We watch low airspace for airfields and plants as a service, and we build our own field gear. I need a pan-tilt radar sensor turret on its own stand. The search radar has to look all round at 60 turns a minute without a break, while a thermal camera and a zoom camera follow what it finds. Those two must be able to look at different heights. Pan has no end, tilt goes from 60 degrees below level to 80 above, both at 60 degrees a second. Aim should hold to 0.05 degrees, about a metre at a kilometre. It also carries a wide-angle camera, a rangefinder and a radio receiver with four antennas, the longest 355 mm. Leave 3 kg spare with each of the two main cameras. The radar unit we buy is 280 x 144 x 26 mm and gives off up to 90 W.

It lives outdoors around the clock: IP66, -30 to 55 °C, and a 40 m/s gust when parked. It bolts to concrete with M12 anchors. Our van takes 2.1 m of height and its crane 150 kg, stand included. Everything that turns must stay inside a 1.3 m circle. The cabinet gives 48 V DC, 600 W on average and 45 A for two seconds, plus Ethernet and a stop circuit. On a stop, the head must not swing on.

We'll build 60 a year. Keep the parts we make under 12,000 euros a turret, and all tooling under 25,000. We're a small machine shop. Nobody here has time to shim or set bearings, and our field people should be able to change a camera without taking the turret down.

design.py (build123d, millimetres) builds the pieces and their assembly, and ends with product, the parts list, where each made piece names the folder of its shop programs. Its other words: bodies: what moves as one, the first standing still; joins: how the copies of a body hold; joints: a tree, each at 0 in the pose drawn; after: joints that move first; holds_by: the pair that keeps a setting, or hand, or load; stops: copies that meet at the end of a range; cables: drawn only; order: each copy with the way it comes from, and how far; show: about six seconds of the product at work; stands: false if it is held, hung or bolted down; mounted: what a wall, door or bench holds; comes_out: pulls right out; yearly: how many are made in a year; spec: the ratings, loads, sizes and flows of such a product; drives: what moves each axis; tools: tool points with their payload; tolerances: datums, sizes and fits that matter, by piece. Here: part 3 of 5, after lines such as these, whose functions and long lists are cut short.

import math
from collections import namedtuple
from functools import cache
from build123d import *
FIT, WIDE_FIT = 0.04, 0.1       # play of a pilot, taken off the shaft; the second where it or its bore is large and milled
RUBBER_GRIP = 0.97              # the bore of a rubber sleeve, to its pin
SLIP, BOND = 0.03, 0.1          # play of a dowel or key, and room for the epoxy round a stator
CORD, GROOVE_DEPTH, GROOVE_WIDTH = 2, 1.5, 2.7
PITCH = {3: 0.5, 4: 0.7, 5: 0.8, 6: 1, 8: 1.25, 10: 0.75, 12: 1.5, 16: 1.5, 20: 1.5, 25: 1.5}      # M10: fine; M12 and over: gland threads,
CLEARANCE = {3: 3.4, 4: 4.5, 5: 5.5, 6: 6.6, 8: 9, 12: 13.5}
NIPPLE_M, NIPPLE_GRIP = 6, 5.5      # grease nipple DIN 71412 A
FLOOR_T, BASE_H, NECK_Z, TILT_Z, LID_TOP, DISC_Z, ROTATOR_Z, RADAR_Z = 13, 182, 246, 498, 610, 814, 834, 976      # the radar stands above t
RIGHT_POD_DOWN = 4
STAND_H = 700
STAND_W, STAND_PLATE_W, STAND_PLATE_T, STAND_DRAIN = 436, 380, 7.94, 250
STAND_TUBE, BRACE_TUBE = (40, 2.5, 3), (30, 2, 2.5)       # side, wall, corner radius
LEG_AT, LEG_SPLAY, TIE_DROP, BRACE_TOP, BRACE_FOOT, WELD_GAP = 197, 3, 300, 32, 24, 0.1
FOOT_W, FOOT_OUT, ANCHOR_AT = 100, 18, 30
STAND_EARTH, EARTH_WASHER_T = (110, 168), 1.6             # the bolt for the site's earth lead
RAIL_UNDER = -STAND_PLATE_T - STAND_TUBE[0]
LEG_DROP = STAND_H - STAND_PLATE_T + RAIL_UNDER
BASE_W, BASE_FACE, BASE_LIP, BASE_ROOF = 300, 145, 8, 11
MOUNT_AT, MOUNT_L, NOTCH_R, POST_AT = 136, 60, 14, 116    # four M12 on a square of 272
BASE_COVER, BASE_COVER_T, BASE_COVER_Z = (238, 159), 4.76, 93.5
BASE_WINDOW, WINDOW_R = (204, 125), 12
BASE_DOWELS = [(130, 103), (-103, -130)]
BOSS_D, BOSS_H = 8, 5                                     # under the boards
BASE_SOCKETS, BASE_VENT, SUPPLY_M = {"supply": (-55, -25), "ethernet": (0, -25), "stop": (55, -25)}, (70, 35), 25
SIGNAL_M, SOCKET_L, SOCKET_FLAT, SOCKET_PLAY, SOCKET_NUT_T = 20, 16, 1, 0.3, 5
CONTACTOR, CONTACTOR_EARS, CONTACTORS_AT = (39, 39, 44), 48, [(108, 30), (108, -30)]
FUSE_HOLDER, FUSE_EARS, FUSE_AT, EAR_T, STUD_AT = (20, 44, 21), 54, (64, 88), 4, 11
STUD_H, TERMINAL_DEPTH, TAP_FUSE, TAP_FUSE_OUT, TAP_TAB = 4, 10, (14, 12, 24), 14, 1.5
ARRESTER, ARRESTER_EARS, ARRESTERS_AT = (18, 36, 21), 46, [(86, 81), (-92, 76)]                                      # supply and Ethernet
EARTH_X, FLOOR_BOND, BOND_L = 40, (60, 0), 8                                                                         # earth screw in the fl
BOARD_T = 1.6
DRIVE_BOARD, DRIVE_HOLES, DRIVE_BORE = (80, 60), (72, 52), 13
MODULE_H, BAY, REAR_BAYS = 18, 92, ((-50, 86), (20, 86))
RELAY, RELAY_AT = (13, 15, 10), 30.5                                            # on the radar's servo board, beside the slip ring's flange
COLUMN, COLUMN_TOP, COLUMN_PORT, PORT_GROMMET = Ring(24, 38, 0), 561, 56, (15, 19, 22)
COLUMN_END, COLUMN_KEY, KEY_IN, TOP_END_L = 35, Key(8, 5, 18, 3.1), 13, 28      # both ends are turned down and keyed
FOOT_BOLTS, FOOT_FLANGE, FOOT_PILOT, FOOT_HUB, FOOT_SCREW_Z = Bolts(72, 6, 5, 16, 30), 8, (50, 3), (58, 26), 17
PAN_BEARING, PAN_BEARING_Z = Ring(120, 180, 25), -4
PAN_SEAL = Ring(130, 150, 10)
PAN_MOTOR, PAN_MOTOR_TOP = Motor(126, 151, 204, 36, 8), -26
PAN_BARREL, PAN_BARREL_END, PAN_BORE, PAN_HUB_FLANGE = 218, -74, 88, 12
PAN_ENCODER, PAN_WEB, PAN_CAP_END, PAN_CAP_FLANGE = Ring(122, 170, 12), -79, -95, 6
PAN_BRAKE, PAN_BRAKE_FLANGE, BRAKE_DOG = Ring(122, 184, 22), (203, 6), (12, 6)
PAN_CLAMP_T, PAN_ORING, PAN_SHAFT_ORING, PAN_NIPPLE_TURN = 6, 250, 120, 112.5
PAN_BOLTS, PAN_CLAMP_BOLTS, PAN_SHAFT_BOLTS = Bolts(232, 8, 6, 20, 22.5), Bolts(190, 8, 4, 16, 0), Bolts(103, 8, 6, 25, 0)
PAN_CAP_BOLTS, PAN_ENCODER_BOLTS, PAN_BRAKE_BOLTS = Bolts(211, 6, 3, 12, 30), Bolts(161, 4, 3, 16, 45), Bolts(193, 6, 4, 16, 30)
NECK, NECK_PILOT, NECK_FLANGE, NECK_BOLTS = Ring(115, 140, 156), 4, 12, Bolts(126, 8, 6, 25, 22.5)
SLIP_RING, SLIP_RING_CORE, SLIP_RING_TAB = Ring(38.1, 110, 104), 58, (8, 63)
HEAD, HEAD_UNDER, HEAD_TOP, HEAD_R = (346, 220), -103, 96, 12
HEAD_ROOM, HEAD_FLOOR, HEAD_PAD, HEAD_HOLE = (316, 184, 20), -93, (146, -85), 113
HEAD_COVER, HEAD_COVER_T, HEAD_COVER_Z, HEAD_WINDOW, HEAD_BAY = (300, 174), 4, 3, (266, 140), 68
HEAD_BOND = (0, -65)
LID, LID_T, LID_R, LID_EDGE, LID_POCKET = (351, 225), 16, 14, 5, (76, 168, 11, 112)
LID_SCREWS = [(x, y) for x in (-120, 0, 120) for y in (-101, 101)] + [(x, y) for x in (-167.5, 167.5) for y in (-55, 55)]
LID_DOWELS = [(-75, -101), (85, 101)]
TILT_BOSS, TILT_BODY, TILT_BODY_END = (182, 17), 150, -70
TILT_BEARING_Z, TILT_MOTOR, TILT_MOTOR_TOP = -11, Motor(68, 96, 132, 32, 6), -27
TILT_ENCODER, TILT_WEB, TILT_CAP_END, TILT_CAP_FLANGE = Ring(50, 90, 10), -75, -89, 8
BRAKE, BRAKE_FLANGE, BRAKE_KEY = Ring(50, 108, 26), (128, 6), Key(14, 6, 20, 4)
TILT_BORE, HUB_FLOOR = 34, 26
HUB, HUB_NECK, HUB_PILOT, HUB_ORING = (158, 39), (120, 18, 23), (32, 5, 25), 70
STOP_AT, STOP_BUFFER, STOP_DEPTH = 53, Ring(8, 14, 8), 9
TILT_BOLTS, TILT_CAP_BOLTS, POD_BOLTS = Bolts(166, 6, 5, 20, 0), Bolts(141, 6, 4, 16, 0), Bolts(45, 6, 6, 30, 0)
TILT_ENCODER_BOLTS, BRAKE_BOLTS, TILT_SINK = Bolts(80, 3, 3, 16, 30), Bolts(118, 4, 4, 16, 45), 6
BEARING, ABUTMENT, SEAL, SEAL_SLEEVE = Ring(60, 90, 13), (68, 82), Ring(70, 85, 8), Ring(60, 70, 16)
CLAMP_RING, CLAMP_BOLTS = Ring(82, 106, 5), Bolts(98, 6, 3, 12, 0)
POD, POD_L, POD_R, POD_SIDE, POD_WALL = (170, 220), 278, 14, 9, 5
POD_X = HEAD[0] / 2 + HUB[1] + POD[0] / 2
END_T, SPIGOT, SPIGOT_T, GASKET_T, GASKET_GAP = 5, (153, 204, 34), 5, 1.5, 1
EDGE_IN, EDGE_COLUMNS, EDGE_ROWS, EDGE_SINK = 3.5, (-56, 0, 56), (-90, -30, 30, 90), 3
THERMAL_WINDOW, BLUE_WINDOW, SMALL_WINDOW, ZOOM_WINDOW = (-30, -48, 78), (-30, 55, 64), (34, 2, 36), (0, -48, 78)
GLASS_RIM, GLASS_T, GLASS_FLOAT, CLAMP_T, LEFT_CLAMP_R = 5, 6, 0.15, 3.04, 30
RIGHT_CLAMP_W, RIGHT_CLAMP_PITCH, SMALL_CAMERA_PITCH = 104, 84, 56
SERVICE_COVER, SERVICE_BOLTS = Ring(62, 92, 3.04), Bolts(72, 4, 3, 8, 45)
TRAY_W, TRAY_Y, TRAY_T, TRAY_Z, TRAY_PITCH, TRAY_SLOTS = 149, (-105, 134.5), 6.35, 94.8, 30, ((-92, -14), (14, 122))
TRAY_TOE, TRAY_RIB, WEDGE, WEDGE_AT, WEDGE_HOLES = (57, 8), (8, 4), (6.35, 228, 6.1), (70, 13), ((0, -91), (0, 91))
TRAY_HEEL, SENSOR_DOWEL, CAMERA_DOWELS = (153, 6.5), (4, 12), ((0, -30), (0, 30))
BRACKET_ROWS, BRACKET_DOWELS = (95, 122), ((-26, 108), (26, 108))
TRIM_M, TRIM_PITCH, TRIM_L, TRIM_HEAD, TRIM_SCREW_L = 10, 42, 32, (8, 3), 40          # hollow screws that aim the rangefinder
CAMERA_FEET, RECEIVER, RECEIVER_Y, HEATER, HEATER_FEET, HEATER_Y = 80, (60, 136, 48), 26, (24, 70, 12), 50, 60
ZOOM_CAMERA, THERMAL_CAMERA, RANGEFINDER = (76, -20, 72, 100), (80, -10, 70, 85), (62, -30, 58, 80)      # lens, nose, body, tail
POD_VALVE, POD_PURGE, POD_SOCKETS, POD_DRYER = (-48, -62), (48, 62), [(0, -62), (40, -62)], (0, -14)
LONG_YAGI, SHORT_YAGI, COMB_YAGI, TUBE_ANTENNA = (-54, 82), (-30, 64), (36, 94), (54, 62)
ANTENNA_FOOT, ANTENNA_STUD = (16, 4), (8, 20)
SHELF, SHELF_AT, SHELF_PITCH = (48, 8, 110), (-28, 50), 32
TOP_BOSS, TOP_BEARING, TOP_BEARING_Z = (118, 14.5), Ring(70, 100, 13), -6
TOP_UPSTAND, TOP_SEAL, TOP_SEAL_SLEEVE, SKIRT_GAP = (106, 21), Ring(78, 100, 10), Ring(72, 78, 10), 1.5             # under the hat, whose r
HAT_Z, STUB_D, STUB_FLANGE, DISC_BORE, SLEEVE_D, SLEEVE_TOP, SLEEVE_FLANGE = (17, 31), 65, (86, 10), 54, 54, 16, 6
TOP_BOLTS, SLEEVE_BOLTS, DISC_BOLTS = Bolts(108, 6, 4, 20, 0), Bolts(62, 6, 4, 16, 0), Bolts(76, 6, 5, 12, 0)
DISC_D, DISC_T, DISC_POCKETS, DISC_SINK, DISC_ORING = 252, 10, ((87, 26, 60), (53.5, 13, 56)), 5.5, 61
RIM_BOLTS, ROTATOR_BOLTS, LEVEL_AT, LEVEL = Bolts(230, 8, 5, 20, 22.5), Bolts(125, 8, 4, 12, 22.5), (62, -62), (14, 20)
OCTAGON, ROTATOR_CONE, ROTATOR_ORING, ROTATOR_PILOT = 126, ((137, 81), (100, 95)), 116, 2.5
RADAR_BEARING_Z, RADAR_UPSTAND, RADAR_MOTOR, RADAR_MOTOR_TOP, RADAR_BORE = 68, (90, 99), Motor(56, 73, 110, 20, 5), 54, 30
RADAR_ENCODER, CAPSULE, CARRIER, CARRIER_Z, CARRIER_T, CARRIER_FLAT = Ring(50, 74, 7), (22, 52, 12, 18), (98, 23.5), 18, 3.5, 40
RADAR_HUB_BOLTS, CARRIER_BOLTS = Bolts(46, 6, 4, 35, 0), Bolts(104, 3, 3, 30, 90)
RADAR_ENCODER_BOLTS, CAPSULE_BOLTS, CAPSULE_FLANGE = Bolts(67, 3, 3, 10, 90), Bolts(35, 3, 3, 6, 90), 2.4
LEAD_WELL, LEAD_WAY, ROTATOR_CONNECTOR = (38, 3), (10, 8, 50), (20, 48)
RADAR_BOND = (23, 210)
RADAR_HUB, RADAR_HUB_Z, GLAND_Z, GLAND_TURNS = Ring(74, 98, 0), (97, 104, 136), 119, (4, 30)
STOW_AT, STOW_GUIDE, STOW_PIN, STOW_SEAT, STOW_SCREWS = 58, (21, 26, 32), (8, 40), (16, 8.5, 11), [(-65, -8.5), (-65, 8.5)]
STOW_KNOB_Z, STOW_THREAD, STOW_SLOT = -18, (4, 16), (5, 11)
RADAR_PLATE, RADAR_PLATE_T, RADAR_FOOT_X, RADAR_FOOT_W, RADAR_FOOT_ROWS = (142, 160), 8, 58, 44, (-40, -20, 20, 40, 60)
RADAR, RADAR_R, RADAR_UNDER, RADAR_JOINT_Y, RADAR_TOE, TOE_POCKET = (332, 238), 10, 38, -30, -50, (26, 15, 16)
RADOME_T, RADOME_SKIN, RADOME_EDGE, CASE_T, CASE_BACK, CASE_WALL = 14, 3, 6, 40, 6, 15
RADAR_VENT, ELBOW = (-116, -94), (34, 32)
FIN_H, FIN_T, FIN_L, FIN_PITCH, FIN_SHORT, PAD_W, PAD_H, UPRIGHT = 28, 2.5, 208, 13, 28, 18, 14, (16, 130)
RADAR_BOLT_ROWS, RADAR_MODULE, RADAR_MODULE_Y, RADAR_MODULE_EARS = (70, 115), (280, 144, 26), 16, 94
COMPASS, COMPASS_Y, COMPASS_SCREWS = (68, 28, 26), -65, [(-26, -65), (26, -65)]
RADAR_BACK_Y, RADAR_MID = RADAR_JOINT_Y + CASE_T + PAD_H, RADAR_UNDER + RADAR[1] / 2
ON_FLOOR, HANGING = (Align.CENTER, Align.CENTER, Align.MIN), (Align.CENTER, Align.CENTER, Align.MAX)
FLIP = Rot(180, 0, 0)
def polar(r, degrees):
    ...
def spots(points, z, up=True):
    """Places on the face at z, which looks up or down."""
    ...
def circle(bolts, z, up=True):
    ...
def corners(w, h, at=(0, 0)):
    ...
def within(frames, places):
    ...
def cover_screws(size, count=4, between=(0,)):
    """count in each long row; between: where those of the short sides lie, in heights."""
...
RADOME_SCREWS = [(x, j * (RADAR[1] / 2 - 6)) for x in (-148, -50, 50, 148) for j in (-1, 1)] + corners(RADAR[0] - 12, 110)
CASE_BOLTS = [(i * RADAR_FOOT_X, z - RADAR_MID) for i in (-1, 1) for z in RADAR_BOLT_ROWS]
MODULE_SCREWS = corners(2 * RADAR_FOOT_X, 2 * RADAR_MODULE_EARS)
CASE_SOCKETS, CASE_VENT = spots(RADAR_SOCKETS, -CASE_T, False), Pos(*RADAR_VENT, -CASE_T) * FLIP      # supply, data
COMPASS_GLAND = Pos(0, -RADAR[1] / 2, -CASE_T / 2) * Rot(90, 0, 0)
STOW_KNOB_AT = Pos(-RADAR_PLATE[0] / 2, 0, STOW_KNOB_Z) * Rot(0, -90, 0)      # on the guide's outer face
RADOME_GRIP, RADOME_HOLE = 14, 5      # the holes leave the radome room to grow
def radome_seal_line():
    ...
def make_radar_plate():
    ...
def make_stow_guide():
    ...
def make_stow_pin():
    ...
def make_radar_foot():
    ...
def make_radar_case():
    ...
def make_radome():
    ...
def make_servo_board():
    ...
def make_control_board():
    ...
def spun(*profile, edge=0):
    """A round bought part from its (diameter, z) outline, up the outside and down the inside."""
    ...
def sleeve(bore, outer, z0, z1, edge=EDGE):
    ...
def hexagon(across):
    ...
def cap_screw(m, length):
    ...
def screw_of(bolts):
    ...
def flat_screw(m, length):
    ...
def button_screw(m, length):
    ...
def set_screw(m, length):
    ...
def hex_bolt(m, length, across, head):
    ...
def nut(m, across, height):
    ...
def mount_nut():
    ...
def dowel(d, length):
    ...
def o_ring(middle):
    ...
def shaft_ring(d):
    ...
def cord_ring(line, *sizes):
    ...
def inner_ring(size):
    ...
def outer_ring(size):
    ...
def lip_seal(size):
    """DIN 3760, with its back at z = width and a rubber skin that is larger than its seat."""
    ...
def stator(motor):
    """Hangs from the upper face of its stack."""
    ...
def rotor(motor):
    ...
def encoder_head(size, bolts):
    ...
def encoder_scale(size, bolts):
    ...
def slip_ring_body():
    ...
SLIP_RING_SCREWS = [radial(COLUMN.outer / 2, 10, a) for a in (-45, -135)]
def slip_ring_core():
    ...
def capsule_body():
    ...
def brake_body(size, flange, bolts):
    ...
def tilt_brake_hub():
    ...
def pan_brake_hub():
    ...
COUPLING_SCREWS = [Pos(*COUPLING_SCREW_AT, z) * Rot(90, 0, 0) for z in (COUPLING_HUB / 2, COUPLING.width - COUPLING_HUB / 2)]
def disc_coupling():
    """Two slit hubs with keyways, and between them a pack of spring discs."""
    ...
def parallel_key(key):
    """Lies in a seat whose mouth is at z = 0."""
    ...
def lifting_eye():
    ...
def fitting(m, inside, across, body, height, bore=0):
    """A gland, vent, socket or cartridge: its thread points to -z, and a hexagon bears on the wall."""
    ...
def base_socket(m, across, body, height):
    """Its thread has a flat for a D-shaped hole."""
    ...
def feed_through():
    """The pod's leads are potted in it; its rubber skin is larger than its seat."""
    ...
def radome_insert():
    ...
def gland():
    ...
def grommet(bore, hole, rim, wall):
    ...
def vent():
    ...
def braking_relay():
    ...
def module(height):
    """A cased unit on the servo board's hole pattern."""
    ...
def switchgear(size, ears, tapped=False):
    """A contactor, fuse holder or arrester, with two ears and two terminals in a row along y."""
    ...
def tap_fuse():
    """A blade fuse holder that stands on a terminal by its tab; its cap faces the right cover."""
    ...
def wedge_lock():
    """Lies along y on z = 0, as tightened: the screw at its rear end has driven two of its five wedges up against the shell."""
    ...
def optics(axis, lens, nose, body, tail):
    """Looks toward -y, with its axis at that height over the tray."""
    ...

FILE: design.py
@cache
def camera(window, *sizes):
    """Stands on a foot with four M5, and a hole and a slot for the dowels."""
    with BuildPart() as part:
        extrude(rounded(TRAY_PITCH + 14, CAMERA_FEET + 14, 4), 14)
        optics(TRAY_FACE + window[1], *sizes)
        drill(spots(corners(TRAY_PITCH, CAMERA_FEET), 0, False), 5, 12)
        drill(spots(CAMERA_DOWELS[:1], 0, False), SENSOR_DOWEL[0] + SLIP, 7)
        with BuildSketch(), Locations(CAMERA_DOWELS[1]):
            SlotCenterToCenter(2, SENSOR_DOWEL[0] + SLIP, rotation=90)
        extrude(amount=7, mode=Mode.SUBTRACT)
    return part.part


@cache
def rangefinder():
    """Hangs by three M4 in its back."""
    with BuildPart() as part:
        optics(BEAM_H, *RANGEFINDER)
        drill(TRIM_POINTS, 4, 10)
    return part.part


@cache
def hollow_screw():
    """Its tip is at z = 0."""
    across, head = TRIM_HEAD
    with BuildPart() as part:
        Cylinder(TRIM_M / 2, TRIM_L - head, align=ON_FLOOR)
        pad(hexagon(across), [Pos(0, 0, TRIM_L - head)], head)
        Hole(CLEARANCE[4] / 2)
    return part.part


@cache
def small_camera():
    with BuildPart() as part:
        extrude(rounded(42, SMALL_CAMERA_PITCH + 9, 10), 3)
        Cylinder(16, 24, align=ON_FLOOR)
        pad(rounded(38, 38, 3), [Pos(0, 0, 24)], 40)
        drill([FLIP], 26, 3)
        drill(spots([(0, j * SMALL_CAMERA_PITCH / 2) for j in (-1, 1)], 3), 3.2, 3)
    return part.part


@cache
def tapped_box(size, holes, m, depth):
    """A heater, receiver or compass that stands on z = 0 and is screwed from below."""
    with BuildPart() as part:
        extrude(rounded(*size[:2], 3), size[2])
        drill(spots(holes, 0, False), m, depth)
    return part.part


def antenna_foot():
    """A bulkhead stud with a sealing ring; the coaxial lead comes out through it."""
    extrude(disc(ANTENNA_FOOT[0]), ANTENNA_FOOT[1])
    extrude(disc(ANTENNA_STUD[0]), -ANTENNA_STUD[1])


@cache
def yagi(length, boom, rods, rod_d, loop_at=0):
    """An antenna along z: rods are (z, span), and a folded loop lies at loop_at."""
    with BuildPart() as part:
        extrude(rounded(boom, boom, 1.5), length)
        for z, span in rods:
            with Locations(Pos(0, 0, z) * Rot(0, 90, 0)):
                Cylinder(rod_d / 2, span)
        if loop_at:
            path = Plane.XZ * Pos(0, loop_at) * rounded(104, 76, 30).faces()[0].outer_wire()
            with BuildSketch(Plane(path @ 0, z_dir=path % 0)):
                Circle(2.5)
            sweep(path=path)
            with Locations((0, 0, loop_at + 30)):
                Box(34, boom + 2, 34)
        antenna_foot()
    return part.part


@cache
def tube_antenna():
    with BuildPart() as part:
        Cylinder(23, 180, align=ON_FLOOR)
        fillet(part.edges().sort_by(Axis.Z)[-1], 12)
        antenna_foot()
    return part.part


@cache
def radar_module():
    with BuildPart() as part:
        pad(rounded(*RADAR_MODULE[:2], 6), [Pos(0, RADAR_MODULE_Y)], RADAR_MODULE[2])      # its sockets are in its lower edge
        pad(rounded(14, 2 * RADAR_MODULE_EARS + 12, 4), spots([(-RADAR_FOOT_X, 0), (RADAR_FOOT_X, 0)], 0), 4)
        with Locations((0, RADAR_MODULE_Y, RADAR_MODULE[2])), GridLocations(33, 36, 8, 4):
            Box(22, 22, 1, align=ON_FLOOR)
        drill(spots(MODULE_SCREWS, 4), CLEARANCE[4], 4)
    return part.part


PLUG_MOUTH, PLUG_GRIP = Pos(0, 0, 5.5) * FLIP, 8


@cache
def elbow_plug():
    """Its coupling nut holds it on the socket, IEC 61076-2; it leads the cable away toward +y."""
    height, reach = ELBOW
    with BuildPart() as part:
        pad(disc(16), [PLUG_MOUTH * FLIP], height + 2.5)
        pad(disc(13), [Pos(0, 0, height) * Rot(-90, 0, 0)], reach)
        drill([PLUG_MOUTH], 12, PLUG_GRIP + 2)
    return part.part


@cache
def radar_socket():
    with BuildPart() as part:
        extrude(hexagon(17), PLUG_MOUTH.position.Z)
        turn(tube(0, 12, -8, PLUG_MOUTH.position.Z + PLUG_GRIP))
    return part.part


def stow_knob():
    m, length = STOW_THREAD
    return spun((0, -length), *steps(-length, (m, 0), (10, 5)), (18, 13), (18, 20), (0, 20))


# ================================================================ Places
BASE = Pos(0, 0, STAND_H)
PAN, NECK_AT, HEAD_AT, TOP, DISC_AT, ROTATOR, RADAR_AT = (BASE * Pos(0, 0, z) for z in (BASE_H, NECK_Z, TILT_Z, LID_TOP, DISC_Z, ROTATOR_Z, RADAR_Z))
AROUND = within([BASE], QUARTERS)
STAND_SIDES = within(AROUND, [Pos(0, -LEG_AT, RAIL_UNDER) * Rot(90 - LEG_SPLAY, 0, 0)])
LEG_FOOT = LEG_AT + LEG_DROP * SPLAY
LEG_PLACE = Pos(LEG_FOOT, LEG_FOOT, RAIL_UNDER - LEG_DROP) * Location((0, 0, 0), (1, -1, 0), LEG_LEAN)
BRACE_PLACES = within([Rot(0, 0, 0), Rot(0, 180, 0)], [Pos(BRACE_TO) * Rot(0, 0, BRACE_SLOPE) * Rot(90, 90, 0)])
SIDES = within([BASE], BASE_SIDES)
REAR_COVER = SIDES[2] * Pos(0, 0, BASE_COVER_T)
COVERS = within([HEAD_AT], HEAD_FACES)
SWITCH_BAY, HEAD_CONVERTER_BAY, RIGHT_BAY, LEFT_BAY = within(COVERS, COVER_BAYS)
RADAR_BAY = ROTATOR * Pos(0, 0, BOSS_H)
SLIP_RING_AT = NECK_AT * Pos(0, 0, NECK.width)
TILTS = within([HEAD_AT], CARTRIDGE_SEATS)                                      # right, left
RIGHT_DOWN = HEAD_AT * Rot(RIGHT_POD_DOWN, 0, 0)
SHAFTS = [RIGHT_DOWN * HEAD_ENDS[0], HEAD_AT * HEAD_ENDS[1]]
PODS = RIGHT_POD, LEFT_POD = RIGHT_DOWN * Pos(POD_X, 0, 0), HEAD_AT * Pos(-POD_X, 0, 0)
SHELLS = [RIGHT_POD, LEFT_POD * HALVES[1]]
RIGHT_FRONT, LEFT_FRONT = within(PODS, [POD_ENDS[0] * Pos(0, 0, GASKET_GAP)])
REARS = within(PODS, [POD_ENDS[1] * Pos(0, 0, GASKET_GAP)])
ON_GASKET, IN_GROOVE = Pos(0, 0, -(GASKET_GAP + GASKET_T) / 2), Pos(0, 0, CORD / 2 - GROOVE_DEPTH)

WINDOWS = [front * Pos(x, z, -SPIGOT_T) for front, (x, z, _) in zip([LEFT_FRONT] * 3 + [RIGHT_FRONT], (*LEFT_WINDOWS, ZOOM_WINDOW))]
TRAYS = within(PODS, [Pos(0, 0, -TRAY_FACE), Pos(0, 0, TRAY_FACE) * Rot(0, 180, 0)])[:3]        # inner faces: right lower and upper, left lower
CAMERAS, BRACKET_AT = [TRAYS[0] * Pos(ZOOM_WINDOW[0], 0), TRAYS[2] * Pos(THERMAL_WINDOW[0], 0)], TRAYS[2] * Pos(BLUE_WINDOW[0], 0)
RECEIVER_AT, HEATERS = TRAYS[1] * Pos(0, RECEIVER_Y), [tray * Pos(i * 1.5 * TRAY_PITCH, HEATER_Y) for tray, i in zip(TRAYS[1:], (-1, 1))]
TERMINALS = within(within([BASE], spots(CONTACTORS_AT, FLOOR_T + CONTACTOR[2] + STUD_H)), spots(STUDS, 0))
BONDS = [BASE * Pos(*FLOOR_BOND, FLOOR_T), HEAD_AT * Pos(*HEAD_BOND, HEAD_PAD[1]), *within(SHELLS, [POD_BOND_AT]), ROTATOR * Pos(*polar(*RADAR_BOND), RADAR_HUB_Z[1])]
SENSOR_HOLES, HEATER_HOLES = tuple(corners(TRAY_PITCH, CAMERA_FEET)), ((0, -HEATER_FEET / 2), (0, HEATER_FEET / 2))
WEDGES = within(TRAYS, [Pos(i * WEDGE_AT[0], WEDGE_AT[1], -TRAY_T) * Rot(0, 180, 0) for i in (-1, 1)])
STOPS = within(SHAFTS[:1], spots(STOP_PINS, HUB_NECK[1] - STOP_BUFFER.width)) + within(SHAFTS[1:], spots(STOP_PINS[:1], HUB_NECK[1] - STOP_BUFFER.width))
COMPASS_HOLES = tuple((x, y - COMPASS_Y) for x, y in COMPASS_SCREWS)
PANEL = RADAR_AT * Pos(0, RADAR_JOINT_Y, RADAR_MID) * Rot(90, 0, 0)
UNDER_PLATE = RADAR_AT * Pos(0, 0, -RADAR_PLATE_T)


def up(z):
    return Pos(0, 0, z)


def glass(window):
    return sleeve(0, window[2] + 2 * GLASS_RIM, 0, GLASS_T, 0.3)


def each(frames, places, shape):
    return [place * shape for place in within(frames, places)]


if __name__ == "__main__":
    HERE = [Pos()]
    assembly = Compound(children=[
        BASE * up(-STAND_PLATE_T) * make_stand_plate(),  # Stand plate-1
        *each(AROUND, [Pos(RAIL_CUT[1] / 2, RAIL_CUT[1] / 2, RAIL_UNDER + STAND_TUBE[0] / 2) * Rot(90, 0, 0)], make_stand_rail()),  # Stand rail
        *each(AROUND, [LEG_PLACE], make_stand_leg()),  # Stand leg
        *each(STAND_SIDES, [Pos(-TIE_L / 2, -TIE_DROP) * Rot(90, 90, 0)], make_stand_tie()),  # Stand tie
        *each(STAND_SIDES, BRACE_PLACES, make_stand_brace()),  # Stand brace
        *each(QUARTERS, [Pos(LEG_FOOT + FOOT_OUT, LEG_FOOT + FOOT_OUT)], make_stand_foot()),  # Stand foot
        *each(AROUND, spots([(MOUNT_AT, MOUNT_AT)], -STAND_PLATE_T, False), hex_bolt(12, MOUNT_L, 18, 7.5)),  # Mount bolt
        *each(AROUND, [Pos(MOUNT_AT, MOUNT_AT, FLOOR_T)], sleeve(13, 24, 0, 2.5, 0)),  # Mount washer
        *each(AROUND, [Pos(MOUNT_AT, MOUNT_AT, FLOOR_T + 2.5)], mount_nut()),  # Mount nut
        BASE * Pos(*STAND_EARTH) * sleeve(8.4, 16, 0, EARTH_WASHER_T, 0),  # Stand earth washer-1
        BASE * Pos(*STAND_EARTH, EARTH_WASHER_T) * hex_bolt(8, 16, 13, 5.3),  # Stand earth bolt-1
        BASE * EARTH_SCREW * sleeve(6.4, 12, 0, EARTH_WASHER_T, 0),  # Earth washer-1
        BASE * EARTH_SCREW * up(EARTH_WASHER_T) * cap_screw(6, 12),  # Earth screw-1
        *each(BONDS, HERE, cap_screw(4, BOND_L)),  # Bonding screw

        BASE * make_base_floor(),  # Base floor-1
        BASE * up(FLOOR_T) * IN_GROOVE * cord_ring(floor_seal_line),  # Floor seal-1
        *each([BASE], spots(BASE_DOWELS, FLOOR_T - 9), dowel(6, 16)),  # Floor dowel
        *each([BASE], spots(POSTS, FLOOR_SINK, False), cap_screw(8, 20)),  # Floor screw
        BASE * make_base_housing(),  # Base housing-1
        *each(SIDES[:2] + SIDES[3:], HERE, make_base_cover()),  # Base cover
        SIDES[2] * make_connector_cover(),  # Connector cover-1
        *each(SIDES, [IN_GROOVE], cord_ring(window_seal_line, BASE_WINDOW)),  # Base cover seal
        *each(SIDES, spots(cover_screws(BASE_COVER), BASE_COVER_T), button_screw(4, 12)),  # Base cover screw
        REAR_COVER * Pos(*BASE_SOCKETS["supply"]) * base_socket(SUPPLY_M, 32, 29, 22),  # Supply socket-1
        REAR_COVER * Pos(*BASE_SOCKETS["ethernet"]) * base_socket(SIGNAL_M, 27, 26, 26),  # Ethernet socket-1
        REAR_COVER * Pos(*BASE_SOCKETS["stop"]) * base_socket(SIGNAL_M, 27, 20, 18),  # Stop circuit socket-1
        SIDES[2] * Pos(*BASE_SOCKETS["supply"]) * FLIP * nut(SUPPLY_M, 30, SOCKET_NUT_T),  # Supply socket nut-1
        *each(SIDES[2:3], spots([BASE_SOCKETS["ethernet"], BASE_SOCKETS["stop"]], 0, False), nut(SIGNAL_M, 24, SOCKET_NUT_T)),  # Signal socket nut
        *each([REAR_COVER * Pos(*BASE_VENT), PANEL * CASE_VENT], HERE, vent()),  # Vent
        *[PAN * Location(post, angle) * lifting_eye() for post, angle in zip(POSTS, (86, 86, 0, 0))],  # Lifting eye
        BASE * CONTROL_BAY * make_control_board(),  # Control board-1
        *each([BASE * PAN_BAY, RIGHT_BAY, LEFT_BAY, RADAR_BAY], HERE, make_servo_board()),  # Servo board
        *each([BASE * CONVERTER_BAY, HEAD_CONVERTER_BAY], HERE, module(MODULE_H)),  # Converter
        BASE * TRACKER_BAY * module(MODULE_H + 4),  # Video tracker-1
        *each(within([BASE], FLOOR_BOSSES), [up(BOARD_T)], cap_screw(3, 8)),  # Floor board screw
        *each([BASE], spots(CONTACTORS_AT, FLOOR_T), switchgear(CONTACTOR, CONTACTOR_EARS, True)),  # Contactor
        TERMINALS[0] * tap_fuse(),  # Sensor tap fuse-1
        TERMINALS[1] * tap_fuse(),  # Precharge tap fuse-1
        *each(within(TERMINALS[:2], [up(TAP_TAB)]) + TERMINALS[2:], HERE, cap_screw(4, 8)),  # Terminal screw
        BASE * Pos(*ARRESTERS_AT[0], FLOOR_T) * switchgear(ARRESTER, ARRESTER_EARS),  # Supply arrester-1
        BASE * Pos(*ARRESTERS_AT[1], FLOOR_T) * switchgear(ARRESTER, ARRESTER_EARS),  # Ethernet arrester-1
        BASE * Pos(*FUSE_AT, FLOOR_T) * switchgear(FUSE_HOLDER, FUSE_EARS),  # Main fuse-1
        *each([BASE], spots(SWITCHGEAR_SCREWS, FLOOR_T + EAR_T), cap_screw(4, 10)),  # Switchgear screw

        BASE * up(FLOOR_T) * make_column_foot(),  # Column foot-1
        *each([BASE * up(FLOOR_T)], circle(FOOT_BOLTS, FOOT_FLANGE), screw_of(FOOT_BOLTS)),  # Column foot screw
        BASE * up(FLOOR_T) * make_column(),  # Column-1
        *each(within([BASE * up(FLOOR_T)], COLUMN_PORTS), [FLIP], grommet(*PORT_GROMMET, (COLUMN.outer - COLUMN.bore) / 2)),  # Column grommet
        *each([*within([BASE * up(FLOOR_T)], COLUMN_KEYS), TOP * SLEEVE_KEY], HERE, parallel_key(COLUMN_KEY)),  # Column key
        *each(within([BASE * up(FLOOR_T)], FOOT_SET_SCREWS), [up(10)], set_screw(6, 10)),  # Column set screw

        PAN * make_pan_housing(),  # Pan housing-1
        PAN * IN_GROOVE * o_ring(PAN_ORING),  # Pan housing O-ring-1
        *each([PAN], circle(PAN_BOLTS, -BASE_ROOF, False), screw_of(PAN_BOLTS)),  # Pan housing screw
        PAN * up(PAN_BEARING_Z) * outer_ring(PAN_BEARING),  # Pan bearing outer ring-1
        PAN * up(PAN_BEARING_Z) * inner_ring(PAN_BEARING),  # Pan bearing inner ring-1
        PAN * up(PAN_BEARING_Z - PAN_CLAMP_T) * make_pan_clamp_ring(),  # Pan clamp ring-1
        *each([PAN], circle(PAN_CLAMP_BOLTS, PAN_BEARING_Z - PAN_CLAMP_T, False), screw_of(PAN_CLAMP_BOLTS)),  # Pan clamp screw
        PAN * make_pan_shaft(),  # Pan shaft-1
        PAN * make_pan_rotor_hub(),  # Pan rotor hub-1
        *each([PAN], circle(PAN_SHAFT_BOLTS, PAN_BEARING_Z - PAN_HUB_FLANGE, False), screw_of(PAN_SHAFT_BOLTS)),  # Pan hub screw
        PAN * up(PAN_MOTOR_TOP) * stator(PAN_MOTOR),  # Pan stator-1
        PAN * up(PAN_MOTOR_TOP) * rotor(PAN_MOTOR),  # Pan rotor-1
        PAN * make_pan_cap(),  # Pan cap-1
        *each([PAN], circle(PAN_CAP_BOLTS, PAN_BARREL_END - PAN_CAP_FLANGE, False), screw_of(PAN_CAP_BOLTS)),  # Pan cap screw
        PAN * up(PAN_WEB - PAN_ENCODER.width) * encoder_head(PAN_ENCODER, PAN_ENCODER_BOLTS),  # Pan encoder-1
        PAN * up(PAN_WEB - PAN_ENCODER.width) * encoder_scale(PAN_ENCODER, PAN_ENCODER_BOLTS),  # Pan encoder scale-1
        *each([PAN], circle(PAN_ENCODER_BOLTS, PAN_WEB - PAN_ENCODER.width, False), screw_of(PAN_ENCODER_BOLTS)),  # Pan encoder screw
        PAN * up(PAN_CAP_END) * brake_body(PAN_BRAKE, PAN_BRAKE_FLANGE, PAN_BRAKE_BOLTS),  # Pan brake-1
        PAN * up(PAN_CAP_END) * pan_brake_hub(),  # Pan brake hub-1
        *each([PAN], circle(PAN_BRAKE_BOLTS, PAN_CAP_END - PAN_BRAKE_FLANGE[1], False), screw_of(PAN_BRAKE_BOLTS)),  # Pan brake screw
        *each([PAN * PAN_NIPPLE, ROTATOR * RADAR_NIPPLE], HERE, fitting(NIPPLE_M, NIPPLE_GRIP, 7, 6.5, 10)),  # Grease nipple
        *each([PAN * PAN_RELIEF, ROTATOR * RADAR_RELIEF], HERE, fitting(NIPPLE_M, NIPPLE_GRIP, 9, 6, 8)),  # Grease relief valve
        PAN * up(PAN_SEAL_Z) * lip_seal(PAN_SEAL),  # Pan lip seal-1
        NECK_AT * IN_GROOVE * o_ring(PAN_SHAFT_ORING),  # Pan shaft O-ring-1

        NECK_AT * make_neck(),  # Neck-1
        *each([NECK_AT], circle(PAN_SHAFT_BOLTS, NECK_FLANGE), screw_of(PAN_SHAFT_BOLTS)),  # Neck screw
        *each([NECK_AT], [up(COLLAR_ORING_Z), up(NECK_ORING_Z)], shaft_ring(NECK.outer)),  # Neck O-ring
        NECK_AT * make_collar(),  # Collar-1
        *each(within([NECK_AT], COLLAR_SCREWS), [up(12 - WIDE_FIT / 2)], set_screw(5, 12)),  # Collar set screw
        SLIP_RING_AT * slip_ring_body(),  # Main slip ring body-1
        SLIP_RING_AT * slip_ring_core(),  # Main slip ring core-1
        SLIP_RING_AT * Pos(0, SLIP_RING_TAB[1], 1) * cap_screw(3, 8),  # Tether screw-1
        *each(within([SLIP_RING_AT], SLIP_RING_SCREWS), [up(10)], set_screw(4, 10)),  # Slip ring set screw

        HEAD_AT * make_head_housing(),  # Head housing-1
        *each([HEAD_AT], circle(NECK_BOLTS, HEAD_PAD[1]), screw_of(NECK_BOLTS)),  # Head screw
        *each(COVERS, HERE, make_head_cover()),  # Head cover
        *each(COVERS, [IN_GROOVE], cord_ring(window_seal_line, HEAD_WINDOW)),  # Head cover seal
        *each(COVERS, spots(HEAD_COVER_SCREWS, HEAD_COVER_T), flat_screw(4, 12)),  # Head cover screw
        SWITCH_BAY * module(MODULE_H - 4),  # Ethernet switch-1
        *each(within(COVERS, COVER_BAYS), spots(corners(*DRIVE_HOLES), BOARD_T), cap_screw(3, 6)),  # Head board screw, thread lock
        TOP * make_head_lid(),  # Head lid-1
        HEAD_AT * up(HEAD_TOP) * IN_GROOVE * cord_ring(lid_seal_line),  # Lid seal-1
        *each([HEAD_AT], spots(LID_DOWELS, HEAD_TOP - 8), dowel(4, 14)),  # Lid dowel
        *each([TOP], spots(LID_SCREWS, -LID_SINK), cap_screw(4, 20)),  # Lid screw
        TOP * make_top_bearing_housing(),  # Top bearing housing-1
        TOP * up(TOP_ORING_Z) * shaft_ring(TOP_BOSS[0]),  # Top housing O-ring-1
        *each([TOP], circle(TOP_BOLTS, -LID_T, False), screw_of(TOP_BOLTS)),  # Top housing screw
        TOP * up(TOP_BEARING_Z) * outer_ring(TOP_BEARING),  # Top bearing outer ring-1
        TOP * up(TOP_BEARING_Z) * inner_ring(TOP_BEARING),  # Top bearing inner ring-1
        TOP * up(TOP_SEAL_Z) * lip_seal(TOP_SEAL),  # Top lip seal-1
        TOP * up(TOP_SEAT) * make_top_seal_sleeve(),  # Top seal sleeve-1
        TOP * make_fixed_shaft(),  # Fixed shaft-1
        TOP * make_transition_sleeve(),  # Transition sleeve-1
        *each([TOP], circle(SLEEVE_BOLTS, TOP_BEARING_Z - SLEEVE_FLANGE, False), screw_of(SLEEVE_BOLTS)),  # Transition sleeve screw
        TOP * up(COUPLING_Z) * disc_coupling(),  # Column coupling-1
        *each([TOP * up(COUPLING_Z)], COUPLING_SCREWS, cap_screw(6, 20)),  # Coupling screw

        *each(TILTS, HERE, make_tilt_housing()),  # Tilt housing
        *each(TILTS, [up(TILT_ORING_Z)], shaft_ring(TILT_BODY)),  # Tilt housing O-ring
        *each(TILTS, spots(TILT_SCREWS, TILT_BOSS[1] - TILT_SINK), screw_of(TILT_BOLTS)),  # Tilt housing screw
        *each(TILTS, [up(TILT_BEARING_Z)], outer_ring(BEARING)),  # Tilt bearing outer ring
        *each(SHAFTS, [up(TILT_BEARING_Z)], inner_ring(BEARING)),  # Tilt bearing inner ring
        *each(TILTS, [up(TILT_BEARING_Z - CLAMP_RING.width)], make_rotator_clamp_ring()),  # Tilt clamp ring
        *each(TILTS, circle(CLAMP_BOLTS, TILT_BEARING_Z - CLAMP_RING.width, False), screw_of(CLAMP_BOLTS)),  # Tilt clamp screw
        *each([*within(SHAFTS, [up(TILT_SEAT)]), ROTATOR * up(RADAR_SEAT)], HERE, make_seal_sleeve()),  # Seal sleeve
        *each(TILTS, [up(TILT_SEAL_Z)], lip_seal(SEAL)),  # Tilt lip seal
        *each(TILTS, [up(TILT_MOTOR_TOP)], stator(TILT_MOTOR)),  # Tilt stator
        *each(SHAFTS, [up(TILT_MOTOR_TOP)], rotor(TILT_MOTOR)),  # Tilt rotor
        *each(SHAFTS, HERE, make_tilt_shaft()),  # Tilt shaft
        *each(TILTS, HERE, make_tilt_cap()),  # Tilt cap
        *each(TILTS, circle(TILT_CAP_BOLTS, TILT_BODY_END - TILT_CAP_FLANGE, False), screw_of(TILT_CAP_BOLTS)),  # Tilt cap screw
        *each(TILTS, [up(TILT_WEB - TILT_ENCODER.width)], encoder_head(TILT_ENCODER, TILT_ENCODER_BOLTS)),  # Tilt encoder
        *each(SHAFTS, [up(TILT_WEB - TILT_ENCODER.width)], encoder_scale(TILT_ENCODER, TILT_ENCODER_BOLTS)),  # Tilt encoder scale
        *each(TILTS, circle(TILT_ENCODER_BOLTS, TILT_WEB - TILT_ENCODER.width, False), screw_of(TILT_ENCODER_BOLTS)),  # Tilt encoder screw
        *each(SHAFTS, [KEY_AT], parallel_key(BRAKE_KEY)),  # Brake key
        *each(TILTS, [up(TILT_CAP_END)], brake_body(BRAKE, BRAKE_FLANGE, BRAKE_BOLTS)),  # Tilt brake
        *each(SHAFTS, [up(TILT_CAP_END)], tilt_brake_hub()),  # Tilt brake hub
        *each(TILTS, circle(BRAKE_BOLTS, TILT_CAP_END - BRAKE_FLANGE[1], False), screw_of(BRAKE_BOLTS)),  # Brake screw
        *each(SHAFTS, [up(SHAFT_ORING_Z)], shaft_ring(BEARING.bore)),  # Tilt shaft O-ring
        *each(SHAFTS, [up(TILT_SHAFT_END)], feed_through()),  # Pod feed-through
        *each(SHAFTS, HERE, make_pod_hub()),  # Pod hub
        *each(SHAFTS, [up(HUB[1]) * IN_GROOVE], o_ring(HUB_ORING)),  # Pod hub O-ring
        *each(SHAFTS, spots(POD_DOWEL, HUB_FLOOR - 4), dowel(4, 20)),  # Pod dowel
        *each(STOPS, HERE, dowel(STOP_BUFFER.bore, 20)),  # Stop pin
        *each(STOPS, HERE, sleeve(RUBBER_GRIP * STOP_BUFFER.bore, STOP_BUFFER.outer, 0, STOP_BUFFER.width)),  # Stop buffer
        *each(SHAFTS, circle(POD_BOLTS, HUB[1] + POD_SIDE), screw_of(POD_BOLTS)),  # Pod screw

        *each(SHELLS, HERE, make_pod_shell()),  # Pod shell
        *each(SHELLS, [SERVICE_SEAT], make_service_cover()),  # Service cover
        *each(SHELLS, [SERVICE_SEAT * IN_GROOVE], o_ring(SERVICE_ORING)),  # Service cover O-ring
        *each(within(SHELLS, [SERVICE_WALL]), circle(SERVICE_BOLTS, 0), flat_screw(SERVICE_BOLTS.m, SERVICE_BOLTS.length)),  # Service cover screw
        *each([*REARS, LEFT_FRONT], [ON_GASKET], make_pod_gasket()),  # Pod gasket
        RIGHT_FRONT * ON_GASKET * make_split_gasket(),  # Split gasket-1
        *each([*REARS, LEFT_FRONT, RIGHT_FRONT], spots(EDGE_SCREWS, END_T - EDGE_SINK), cap_screw(3, 10)),  # Edge screw
        *each(REARS, HERE, make_pod_rear_plate()),  # Pod rear plate
        *each(REARS, spots(POD_SOCKETS, END_T), fitting(16, 16, 22, 21, 18)),  # Pod socket
        *each(REARS, spots([POD_DRYER], END_T), fitting(20, 36, 24, 20, 8)),  # Desiccant cartridge
        *each(REARS, spots([POD_VALVE], END_T), fitting(12, 8, 17, 15, 12)),  # Pod relief valve
        *each(REARS, spots([POD_PURGE], END_T), cap_screw(5, 8)),  # Purge screw
        *each(TRAYS, [up(-TRAY_T / 2)], make_payload_tray()),  # Payload tray
        *each(WEDGES, HERE, wedge_lock()),  # Wedge lock
        *each(TRAYS, spots(WEDGE_SCREWS, 0), flat_screw(3, 10)),  # Wedge lock screw
        CAMERAS[0] * camera(ZOOM_WINDOW, *ZOOM_CAMERA),  # Zoom camera-1
        CAMERAS[1] * camera(THERMAL_WINDOW, *THERMAL_CAMERA),  # Thermal camera-1
        *each(CAMERAS, spots(SENSOR_HOLES, -TRAY_T, False), cap_screw(5, 16)),  # Camera screw
        *each(within(CAMERAS, spots(CAMERA_DOWELS, 0)) + within([BRACKET_AT], spots(BRACKET_DOWELS, 0)), [up(-TRAY_T)], dowel(*SENSOR_DOWEL)),  # Sensor dowel
        BRACKET_AT * make_rangefinder_bracket(),  # Rangefinder bracket-1
        *each([BRACKET_AT], spots(BRACKET_SCREWS, -TRAY_T, False), cap_screw(5, 16)),  # Bracket screw
        *each([BRACKET_AT], TRIM_POINTS, hollow_screw()),  # Boresight screw
        *each([BRACKET_AT], TRIM_SEATS, nut(TRIM_M, 16, 5)),  # Boresight nut
        BRACKET_AT * rangefinder(),  # Rangefinder-1
        *each(within([BRACKET_AT], TRIM_POINTS), [up(TRIM_L)], cap_screw(4, TRIM_SCREW_L)),  # Rangefinder screw
        RECEIVER_AT * tapped_box(RECEIVER, SENSOR_HOLES, 5, 12),  # Radio receiver-1
        *each([RECEIVER_AT], spots(SENSOR_HOLES, -TRAY_T, False), cap_screw(5, 16)),  # Receiver screw
        *each(HEATERS, HERE, tapped_box(HEATER, HEATER_HOLES, 5, 11)),  # Pod heater
        *each(HEATERS, spots(HEATER_HOLES, -TRAY_T, False), cap_screw(5, 16)),  # Heater screw
        LEFT_FRONT * make_left_front_plate(),  # Left front plate-1
        RIGHT_FRONT * make_right_front_plate(),  # Right front plate-1
        WINDOWS[0] * glass(THERMAL_WINDOW),  # Thermal window-1
        WINDOWS[1] * glass(BLUE_WINDOW),  # Blue window-1
        WINDOWS[2] * glass(SMALL_WINDOW),  # Small window-1
        WINDOWS[3] * glass(ZOOM_WINDOW),  # Zoom window-1

        *each(WINDOWS[::3], [up(GLASS_T) * FLIP * IN_GROOVE], o_ring(THERMAL_WINDOW[2] + GLASS_RIM)),  # Large window O-ring
        WINDOWS[1] * up(GLASS_T) * FLIP * IN_GROOVE * o_ring(BLUE_WINDOW[2] + GLASS_RIM),  # Blue window O-ring-1
        WINDOWS[2] * up(GLASS_T) * FLIP * IN_GROOVE * o_ring(SMALL_WINDOW[2] + GLASS_RIM),  # Small window O-ring-1
        LEFT_FRONT * up(-SPIGOT_T - CLAMP_T) * make_left_window_clamp(),  # Left window clamp-1
        WINDOWS[3] * up(-CLAMP_T) * make_right_window_clamp(),  # Right window clamp-1
        *each([LEFT_FRONT], spots(LEFT_CLAMP_SCREWS, -SPIGOT_T - CLAMP_T, False), cap_screw(3, 8)),  # Left clamp screw
        *each([RIGHT_FRONT], spots(RIGHT_CLAMP_SCREWS, -SPIGOT_T - CLAMP_T, False), cap_screw(3, 8)),  # Right clamp screw
        WINDOWS[2] * up(-CLAMP_T) * FLIP * small_camera(),  # Wide camera-1
        *each([LEFT_FRONT], spots(SMALL_CAMERA_SCREWS, -SPIGOT_T - CLAMP_T - 3, False), cap_screw(3, 8)),  # Wide camera screw
        RIGHT_FRONT * make_antenna_plate(),  # Antenna plate-1
        RIGHT_FRONT * up(-GASKET_GAP) * make_pod_crossbar(),  # Pod crossbar-1
        *each([RIGHT_FRONT], spots(SEAM_SCREWS + SEAM_END_SCREWS, END_T - EDGE_SINK), cap_screw(3, 10)),  # Seam screw
        RIGHT_FRONT * Pos(*SHELF_AT, END_T) * make_antenna_shelf(),  # Antenna shelf-1
        *each([RIGHT_FRONT], spots(SHELF_SCREWS, -SPIGOT_T, False), cap_screw(4, 20)),  # Shelf screw
        RIGHT_FRONT * Pos(*LONG_YAGI, END_T) * yagi(355, 14, ((20, 24), (195, 100), (275, 80), (328, 80)), 5, 195),  # Long antenna-1
        RIGHT_FRONT * Pos(*SHORT_YAGI, END_T) * yagi(250, 14, ((60, 60), (150, 100), (225, 80)), 5, 150),  # Short antenna-1
        RIGHT_FRONT * Pos(*COMB_YAGI, END_T) * yagi(310, 10, tuple((z, 32) for z in range(75, 305, 25)), 5),  # Comb antenna-1
        RIGHT_FRONT * Pos(*TUBE_ANTENNA, END_T) * tube_antenna(),  # Tube antenna-1
        *each([RIGHT_FRONT], spots(ANTENNAS, -SPIGOT_T, False), nut(ANTENNA_STUD[0], 13, 6.8)),  # Antenna nut

        DISC_AT * make_disc(),  # Disc-1
        *each([DISC_AT * FLIP, ROTATOR * up(-DISC_T)], [IN_GROOVE], o_ring(DISC_ORING)),  # Disc O-ring
        *each([DISC_AT], circle(DISC_BOLTS, DISC_T - DISC_SINK), screw_of(DISC_BOLTS)),  # Disc screw
        *each([ROTATOR], circle(RIM_BOLTS, 0), flat_screw(RIM_BOLTS.m, RIM_BOLTS.length)),  # Rim screw
        ROTATOR * make_rotator_base(),  # Rotator base-1
        ROTATOR * Pos(*LEVEL_AT, -2) * sleeve(0, LEVEL[0], 0, LEVEL[1], 2),  # Spirit level-1
        ROTATOR * up(-DISC_T - 3) * FLIP * fitting(ROTATOR_CONNECTOR[0], DISC_T, 24, 26, ROTATOR_CONNECTOR[1]),  # Rotator connector-1
        *each([RADAR_BAY], spots(corners(*DRIVE_HOLES), BOARD_T), cap_screw(3, 6)),  # Rotator board screw
        *each([RADAR_BAY], spots([(-RELAY_AT, 0), (RELAY_AT, 0)], BOARD_T), braking_relay()),  # Braking relay
        ROTATOR * make_encoder_carrier(),  # Encoder carrier-1
        *each([ROTATOR], circle(CARRIER_BOLTS, CARRIER[1]), screw_of(CARRIER_BOLTS)),  # Carrier screw
        ROTATOR * up(RADAR_WEB) * encoder_head(RADAR_ENCODER, RADAR_ENCODER_BOLTS),  # Radar encoder-1
        ROTATOR * up(RADAR_TAIL) * encoder_scale(RADAR_ENCODER, RADAR_ENCODER_BOLTS),  # Radar encoder scale-1
        *each([ROTATOR], circle(RADAR_ENCODER_BOLTS, RADAR_WEB + RADAR_ENCODER.width), screw_of(RADAR_ENCODER_BOLTS)),  # Radar encoder screw
        ROTATOR * up(CARRIER_Z) * capsule_body(),  # Radar slip ring body-1
        ROTATOR * up(CARRIER_Z + CAPSULE[1]) * sleeve(0, CAPSULE[2], -19.9, CAPSULE[3]),  # Radar slip ring core-1
        ROTATOR * up(RADAR_SEAT - 2) * sleeve(RUBBER_GRIP * CAPSULE[2], CAPSULE[0] + 0.4, 0, 8),  # Slip ring drive bush-1
        *each([ROTATOR], circle(CAPSULE_BOLTS, CARRIER_Z - CAPSULE_FLANGE, False), screw_of(CAPSULE_BOLTS)),  # Radar slip ring screw
        ROTATOR * make_rotator_housing(),  # Rotator housing-1
        ROTATOR * FLIP * IN_GROOVE * o_ring(ROTATOR_ORING),  # Rotator O-ring-1
        *each([ROTATOR], circle(ROTATOR_BOLTS, ROTATOR_SINK - DISC_T, False), screw_of(ROTATOR_BOLTS)),  # Rotator screw
        ROTATOR * up(RADAR_BEARING_Z) * outer_ring(BEARING),  # Radar bearing outer ring-1
        ROTATOR * up(RADAR_BEARING_Z) * inner_ring(BEARING),  # Radar bearing inner ring-1
        ROTATOR * up(RADAR_BEARING_Z - CLAMP_RING.width) * make_rotator_clamp_ring(),  # Rotator clamp ring-1
        *each([ROTATOR], circle(CLAMP_BOLTS, RADAR_BEARING_Z - CLAMP_RING.width, False), screw_of(CLAMP_BOLTS)),  # Rotator clamp screw
        ROTATOR * up(RADAR_MOTOR_TOP) * stator(RADAR_MOTOR),  # Radar stator-1
        ROTATOR * up(RADAR_MOTOR_TOP) * rotor(RADAR_MOTOR),  # Radar rotor-1
        ROTATOR * make_rotator_shaft(),  # Rotator shaft-1
        ROTATOR * up(RADAR_SEAL_Z) * lip_seal(SEAL),  # Radar lip seal-1
        ROTATOR * make_rotator_hub(),  # Rotator hub-1
        *each([ROTATOR], circle(RADAR_HUB_BOLTS, RADAR_HUB_Z[1]), screw_of(RADAR_HUB_BOLTS)),  # Rotator hub screw
        ROTATOR * up(RADAR_HUB_Z[2]) * IN_GROOVE * o_ring(RADAR_HUB_ORING),  # Rotator hub O-ring-1
        *each(within([ROTATOR], HUB_GLANDS) + [PANEL * COMPASS_GLAND], HERE, gland()),  # Cable gland

        RADAR_AT * make_radar_plate(),  # Radar plate-1
        *each([RADAR_AT], spots(PLATE_SCREWS, 0), flat_screw(4, 16)),  # Radar plate screw
        UNDER_PLATE * make_stow_guide(),  # Stow guide-1
        *each([RADAR_AT], spots(STOW_SCREWS, 0), flat_screw(3, 16)),  # Stow guide screw
        UNDER_PLATE * Pos(-STOW_AT, 0) * make_stow_pin(),  # Stow pin-1
        UNDER_PLATE * STOW_KNOB_AT * stow_knob(),  # Stow knob-1
        RADAR_AT * Pos(0, COMPASS_Y) * tapped_box(COMPASS, COMPASS_HOLES, 4, 10),  # Compass-1
        *each([UNDER_PLATE], spots(COMPASS_SCREWS, 0, False), cap_screw(4, 16)),  # Compass screw
        *each([RADAR_AT], [Pos(-RADAR_FOOT_X, 0), Pos(RADAR_FOOT_X, 0)], make_radar_foot()),  # Radar foot
        *each([UNDER_PLATE], spots(FOOT_SCREWS, 0, False), cap_screw(5, 16)),  # Radar foot screw
        PANEL * make_radar_case(),  # Radar case-1
        *each([PANEL], spots(CASE_BOLTS, -CASE_T - PAD_H - UPRIGHT[0], False), cap_screw(6, 25)),  # Radar case screw
        PANEL * CASE_SOCKETS[0] * radar_socket(),  # Radar socket-1
        PANEL * CASE_SOCKETS[1] * radar_socket(),  # Radar data socket-1
        PANEL * CASE_SOCKETS[0] * elbow_plug(),  # Radar plug-1
        PANEL * CASE_SOCKETS[1] * elbow_plug(),  # Radar data plug-1
        PANEL * up(CASE_BACK - CASE_T) * radar_module(),  # Radar module-1
        *each([PANEL], spots(MODULE_SCREWS, CASE_BACK - CASE_T + 4), cap_screw(4, 12)),  # Radar module screw
        PANEL * IN_GROOVE * cord_ring(radome_seal_line),  # Radome seal-1
        PANEL * make_radome(),  # Radome-1
        *each([PANEL], spots(RADOME_SCREWS, 0, False), radome_insert()),  # Radome insert
        *each([PANEL], spots(RADOME_SCREWS, -RADOME_GRIP, False), cap_screw(4, 20)),  # Radome screw
    ])


# ================================================================ Pieces
TAN, AL, SHEET_AL, CAST_AL = "#9a7d52 paint", "aluminium 6061-T6", "aluminium 5052-H32", "aluminium A356"
MADE = [
    ("mild steel S235", "#a5a5a3 paint", ["Stand plate", "Stand rail", "Stand leg", "Stand tie", "Stand brace", "Stand foot"]),
    (CAST_AL, TAN, ["Base housing", "Head housing"]),
    (AL, TAN, ["Base floor", "Pan housing", "Neck", "Collar", "Head cover", "Head lid", "Top bearing housing", "Tilt housing", "Pod hub", "Left front plate", "Right front plate",
               "Antenna plate", "Antenna shelf", "Pod rear plate", "Disc", "Rotator base", "Rotator housing", "Rotator hub", "Radar plate", "Stow guide", "Radar foot", "Radar case"]),
    (AL, "aluminium", ["Column foot", "Pan clamp ring", "Pan rotor hub", "Pan cap", "Tilt cap", "Pod crossbar", "Rotator clamp ring", "Encoder carrier", "Transition sleeve",
                       "Rangefinder bracket"]),
    (SHEET_AL, TAN, ["Base cover", "Connector cover", "Service cover"]),
    (SHEET_AL, "aluminium", ["Payload tray", "Left window clamp", "Right window clamp"]),
    ("aluminium 6063-T6", TAN, ["Pod shell"]),
    ("stainless steel 304", "stainless steel", ["Column", "Pan shaft"]),
    ("stainless steel 303", "stainless steel", ["Tilt shaft", "Rotator shaft", "Stow pin"]),
    ("stainless steel 420", "stainless steel", ["Seal sleeve", "Top seal sleeve"]),
    ("stainless steel 303", TAN, ["Fixed shaft"]),
    ("foam", "black rubber", ["Pod gasket", "Split gasket"]),      # closed-cell EPDM
    ("PBT-GF30", TAN, ["Radome"]),      # glass-filled, so that it grows little more than its case
    ("FR4", "green plastic", ["Control board", "Servo board"]),
]
STANDARD = {
    "Mount bolt": f"ISO4017 M12x{MOUNT_L}", "Mount washer": "ISO7089 M12", "Mount nut": "ISO7040 M12", "Cable gland": "GLAND M12",
    "Stand earth bolt": "ISO4017 M8x16", "Stand earth washer": "ISO7089 M8", "Earth washer": "ISO7089 M6", "Boresight nut": "ISO4035 M10x0.75", "Sensor dowel": "ISO2338 4x12",
    "Floor dowel": "ISO2338 6x16", "Lid dowel": "ISO2338 4x14", "Pod dowel": "ISO2338 4x20", "Stop pin": "ISO2338 8x20",
    "Head board screw, thread lock": "ISO4762 M3x6", "Collar set screw": "ISO4026 M5x12", "Slip ring set screw": "ISO4026 M4x10",
    "Column set screw": "ISO4026 M6x10", "Antenna nut": "ISO4032 M8",
    "Base cover screw": "ISO7380 M4x12", "Head cover screw": "ISO10642 M4x12",
    "Rim screw": "ISO10642 M5x20", "Radar plate screw": "ISO10642 M4x16", "Stow guide screw": "ISO10642 M3x16", "Wedge lock screw": "ISO10642 M3x10",
    **{f"{name} screw": f"ISO4762 M{bolts.m}x{bolts.length}" for name, bolts in {
        "Column foot": FOOT_BOLTS, "Pan housing": PAN_BOLTS, "Pan clamp": PAN_CLAMP_BOLTS, "Pan hub": PAN_SHAFT_BOLTS, "Pan cap": PAN_CAP_BOLTS, "Pan brake": PAN_BRAKE_BOLTS,
        "Pan encoder": PAN_ENCODER_BOLTS, "Neck": PAN_SHAFT_BOLTS, "Head": NECK_BOLTS, "Top housing": TOP_BOLTS, "Transition sleeve": SLEEVE_BOLTS,
        "Tilt housing": TILT_BOLTS, "Tilt cap": TILT_CAP_BOLTS, "Tilt encoder": TILT_ENCODER_BOLTS, "Brake": BRAKE_BOLTS, "Pod": POD_BOLTS, "Disc": DISC_BOLTS,
        "Radar encoder": RADAR_ENCODER_BOLTS, "Radar slip ring": CAPSULE_BOLTS, "Rotator": ROTATOR_BOLTS, "Rotator clamp": CLAMP_BOLTS,
        "Tilt clamp": CLAMP_BOLTS, "Carrier": CARRIER_BOLTS, "Rotator hub": RADAR_HUB_BOLTS}.items()},
    **{f"{name} screw": f"ISO4762 {size}" for size, names in {
        "M3x6": ["Rotator board"], "M3x8": ["Wide camera", "Floor board", "Left clamp", "Right clamp", "Tether"], "M3x10": ["Edge", "Seam"], "M4x10": ["Switchgear"],
        "M4x8": ["Bonding", "Terminal"], "M4x12": ["Radar module"], "M4x16": ["Compass"], "M4x20": ["Lid", "Radome"], "M4x40": ["Rangefinder"],
        "M5x16": ["Camera", "Bracket", "Receiver", "Heater", "Radar foot"], "M6x12": ["Earth"], "M6x20": ["Coupling"], "M6x25": ["Radar case"], "M8x20": ["Floor"]}.items() for name in names},
    **{f"{name} O-ring": f"ORING {d - 2 * GROOVE_DEPTH:g}x{CORD}" for name, d in {
        "Neck": NECK.outer, "Top housing": TOP_BOSS[0], "Tilt housing": TILT_BODY, "Tilt shaft": BEARING.bore}.items()},
    **{f"{name} O-ring": f"ORING {d - CORD:g}x{CORD}" for name, d in {
        "Pan housing": PAN_ORING, "Pan shaft": PAN_SHAFT_ORING, "Pod hub": HUB_ORING, "Service cover": SERVICE_ORING, "Large window": THERMAL_WINDOW[2] + GLASS_RIM,
        "Blue window": BLUE_WINDOW[2] + GLASS_RIM, "Small window": SMALL_WINDOW[2] + GLASS_RIM, "Disc": DISC_ORING, "Rotator": ROTATOR_ORING, "Rotator hub": RADAR_HUB_ORING}.items()},
}


def bought(name, finish, material, grams=None, threads=()):
    return {"bought": name, "finish": finish, "material": material, **({"grams": grams} if grams else {}), **({"threads": list(threads)} if threads else {})}


def standard(name, size):
    """Fasteners are A2-70 stainless, set with thread lock but for those on leads and the boresight nuts; those in the covers are painted over."""
    if size.startswith("ISO"):
        return bought(size, TAN if name.endswith("cover screw") else "stainless steel", "stainless steel 304")
    return bought(size, "black rubber", "rubber EPDM") if size.startswith("ORING") else {"bought": size}


def thread(m, place, length, male=False):
    return {"male": male, "d": m, "pitch": PITCH[m], "from": list(place.position), "to": list((place * up(-length)).position)}


def sizes(ring):
    return " x ".join(f"{v:g}" for v in ring)


def bearing(name, kind, ring, grams):
    return {f"{name} bearing {side} ring": bought(f"{kind}, {sizes(ring)}", "steel", "bearing steel 100Cr6", grams * share) for side, share in (("outer", 0.56), ("inner", 0.44))}


def motor_kit(name, motor, rating, grams):
    kind = f"frameless torque motor {motor.outer} x {motor.stack}, 48 V, {rating}"
    return {f"{name} stator": bought(kind, "copper", "electrical steel M270-35A", grams[0]), f"{name} rotor": bought(kind, "blackened steel", "steel", grams[1])}


def encoder_kit(name, ring, grams):
    return {f"{name} encoder": bought(f"reading ring of absolute encoder {sizes(ring)}, BiSS, 5 V", "black plastic", "PPS-GF40", grams),
            f"{name} encoder scale": bought(f"scale ring of absolute encoder {sizes(ring)}", "aluminium", AL, grams / 2)}


def screwed_in(name, finish, material, grams, m, length):
    return bought(name, finish, material, grams, [thread(m, Pos(), length, True)])


def sealing_screw(m, length, head="cap", finish="stainless steel"):
    """For holes that pass through a sealed wall."""
    return screwed_in(f"self-sealing {head} screw M{m} x {length} with an O-ring under its head", finish, "stainless steel 304", None, m, length)


def antenna(name, finish, grams):
    m, length = ANTENNA_STUD
    return screwed_in(f"{name}, receiving, with a sealed M{m} stud and its coaxial lead", finish, AL, grams, m, length)


SENSOR_THREADS = [thread(5, place, 12) for place in spots(SENSOR_HOLES, 0, False)]
BRAKE_NAME, PAN_BRAKE_NAME = "spring-applied holding brake, 16 N m, 48 V 20 W", "spring-applied holding brake, 40 N m, 48 V 30 W"
MAIN_SLIP_RING = "through-bore slip ring 38.1 x 110, 6 x 10 A, 16 x 2 A, gigabit Ethernet"
RADAR_SLIP_RING = "capsule slip ring 22 x 70, 4 x 3.5 A, gigabit Ethernet"
# IEC 61076-2-101 for the radar's supply and -109 for its data, so that neither plug goes on the other's socket
RADAR_CODINGS = {"Radar": "A-coded, 4 poles, 4 A", "Radar data": "X-coded, 8 poles, gigabit Ethernet"}
BOUGHT = {
    **bearing("Pan", "crossed roller bearing RB12025U, sealed on its lower side", PAN_BEARING, 2620), **bearing("Top", "sealed crossed roller bearing RB7013", TOP_BEARING, 350),
    **bearing("Tilt", "sealed crossed roller bearing RB6013", BEARING, 300), **bearing("Radar", "crossed roller bearing RB6013U, sealed on its lower side", BEARING, 300),
    **motor_kit("Pan", PAN_MOTOR, "25 N m at 4.2 A, 60 N m peak", (4000, 1400)), **motor_kit("Tilt", TILT_MOTOR, "10 N m at 3.3 A, 25 N m peak", (1500, 800)),
    **motor_kit("Radar", RADAR_MOTOR, "3 N m at 2.5 A, 8 N m peak", (780, 250)),
    **encoder_kit("Pan", PAN_ENCODER, 120), **encoder_kit("Tilt", TILT_ENCODER, 40), **encoder_kit("Radar", RADAR_ENCODER, 20),
    **{f"{name} lip seal": bought(f"radial shaft seal DIN 3760 {sizes(ring)}, low-temperature FKM, to -40 C", "black rubber", "rubber FKM")
       for name, ring in (("Pan", PAN_SEAL), ("Top", TOP_SEAL), ("Tilt", SEAL), ("Radar", SEAL))},
    **{f"{name} seal": bought("O-ring of 2 mm cord", "black rubber", "rubber EPDM") for name in ("Floor", "Base cover", "Head cover", "Lid", "Radome")},
    "Pan brake": bought(PAN_BRAKE_NAME, "blackened steel", "steel", 2100), "Pan brake hub": bought(PAN_BRAKE_NAME, "steel", "steel", 550),
    "Tilt brake": bought(BRAKE_NAME, "blackened steel", "steel", 1050), "Tilt brake hub": bought(BRAKE_NAME, "steel", "steel", 250),
    **{f"{name} key": bought(f"parallel key DIN 6885-3 A {sizes(key[:3])}", "steel", "steel C45") for name, key in (("Brake", BRAKE_KEY), ("Column", COLUMN_KEY))},
    "Wedge lock": bought(f"wedge lock clamp of five wedges, {sizes(WEDGE)}, with its screw", "black paint", AL, 24, [thread(3, place, 5) for place in spots(WEDGE_HOLES, 0, False)]),
    "Grease nipple": screwed_in("grease nipple DIN 71412 A M6", "stainless steel", "stainless steel 303", None, NIPPLE_M, NIPPLE_GRIP),
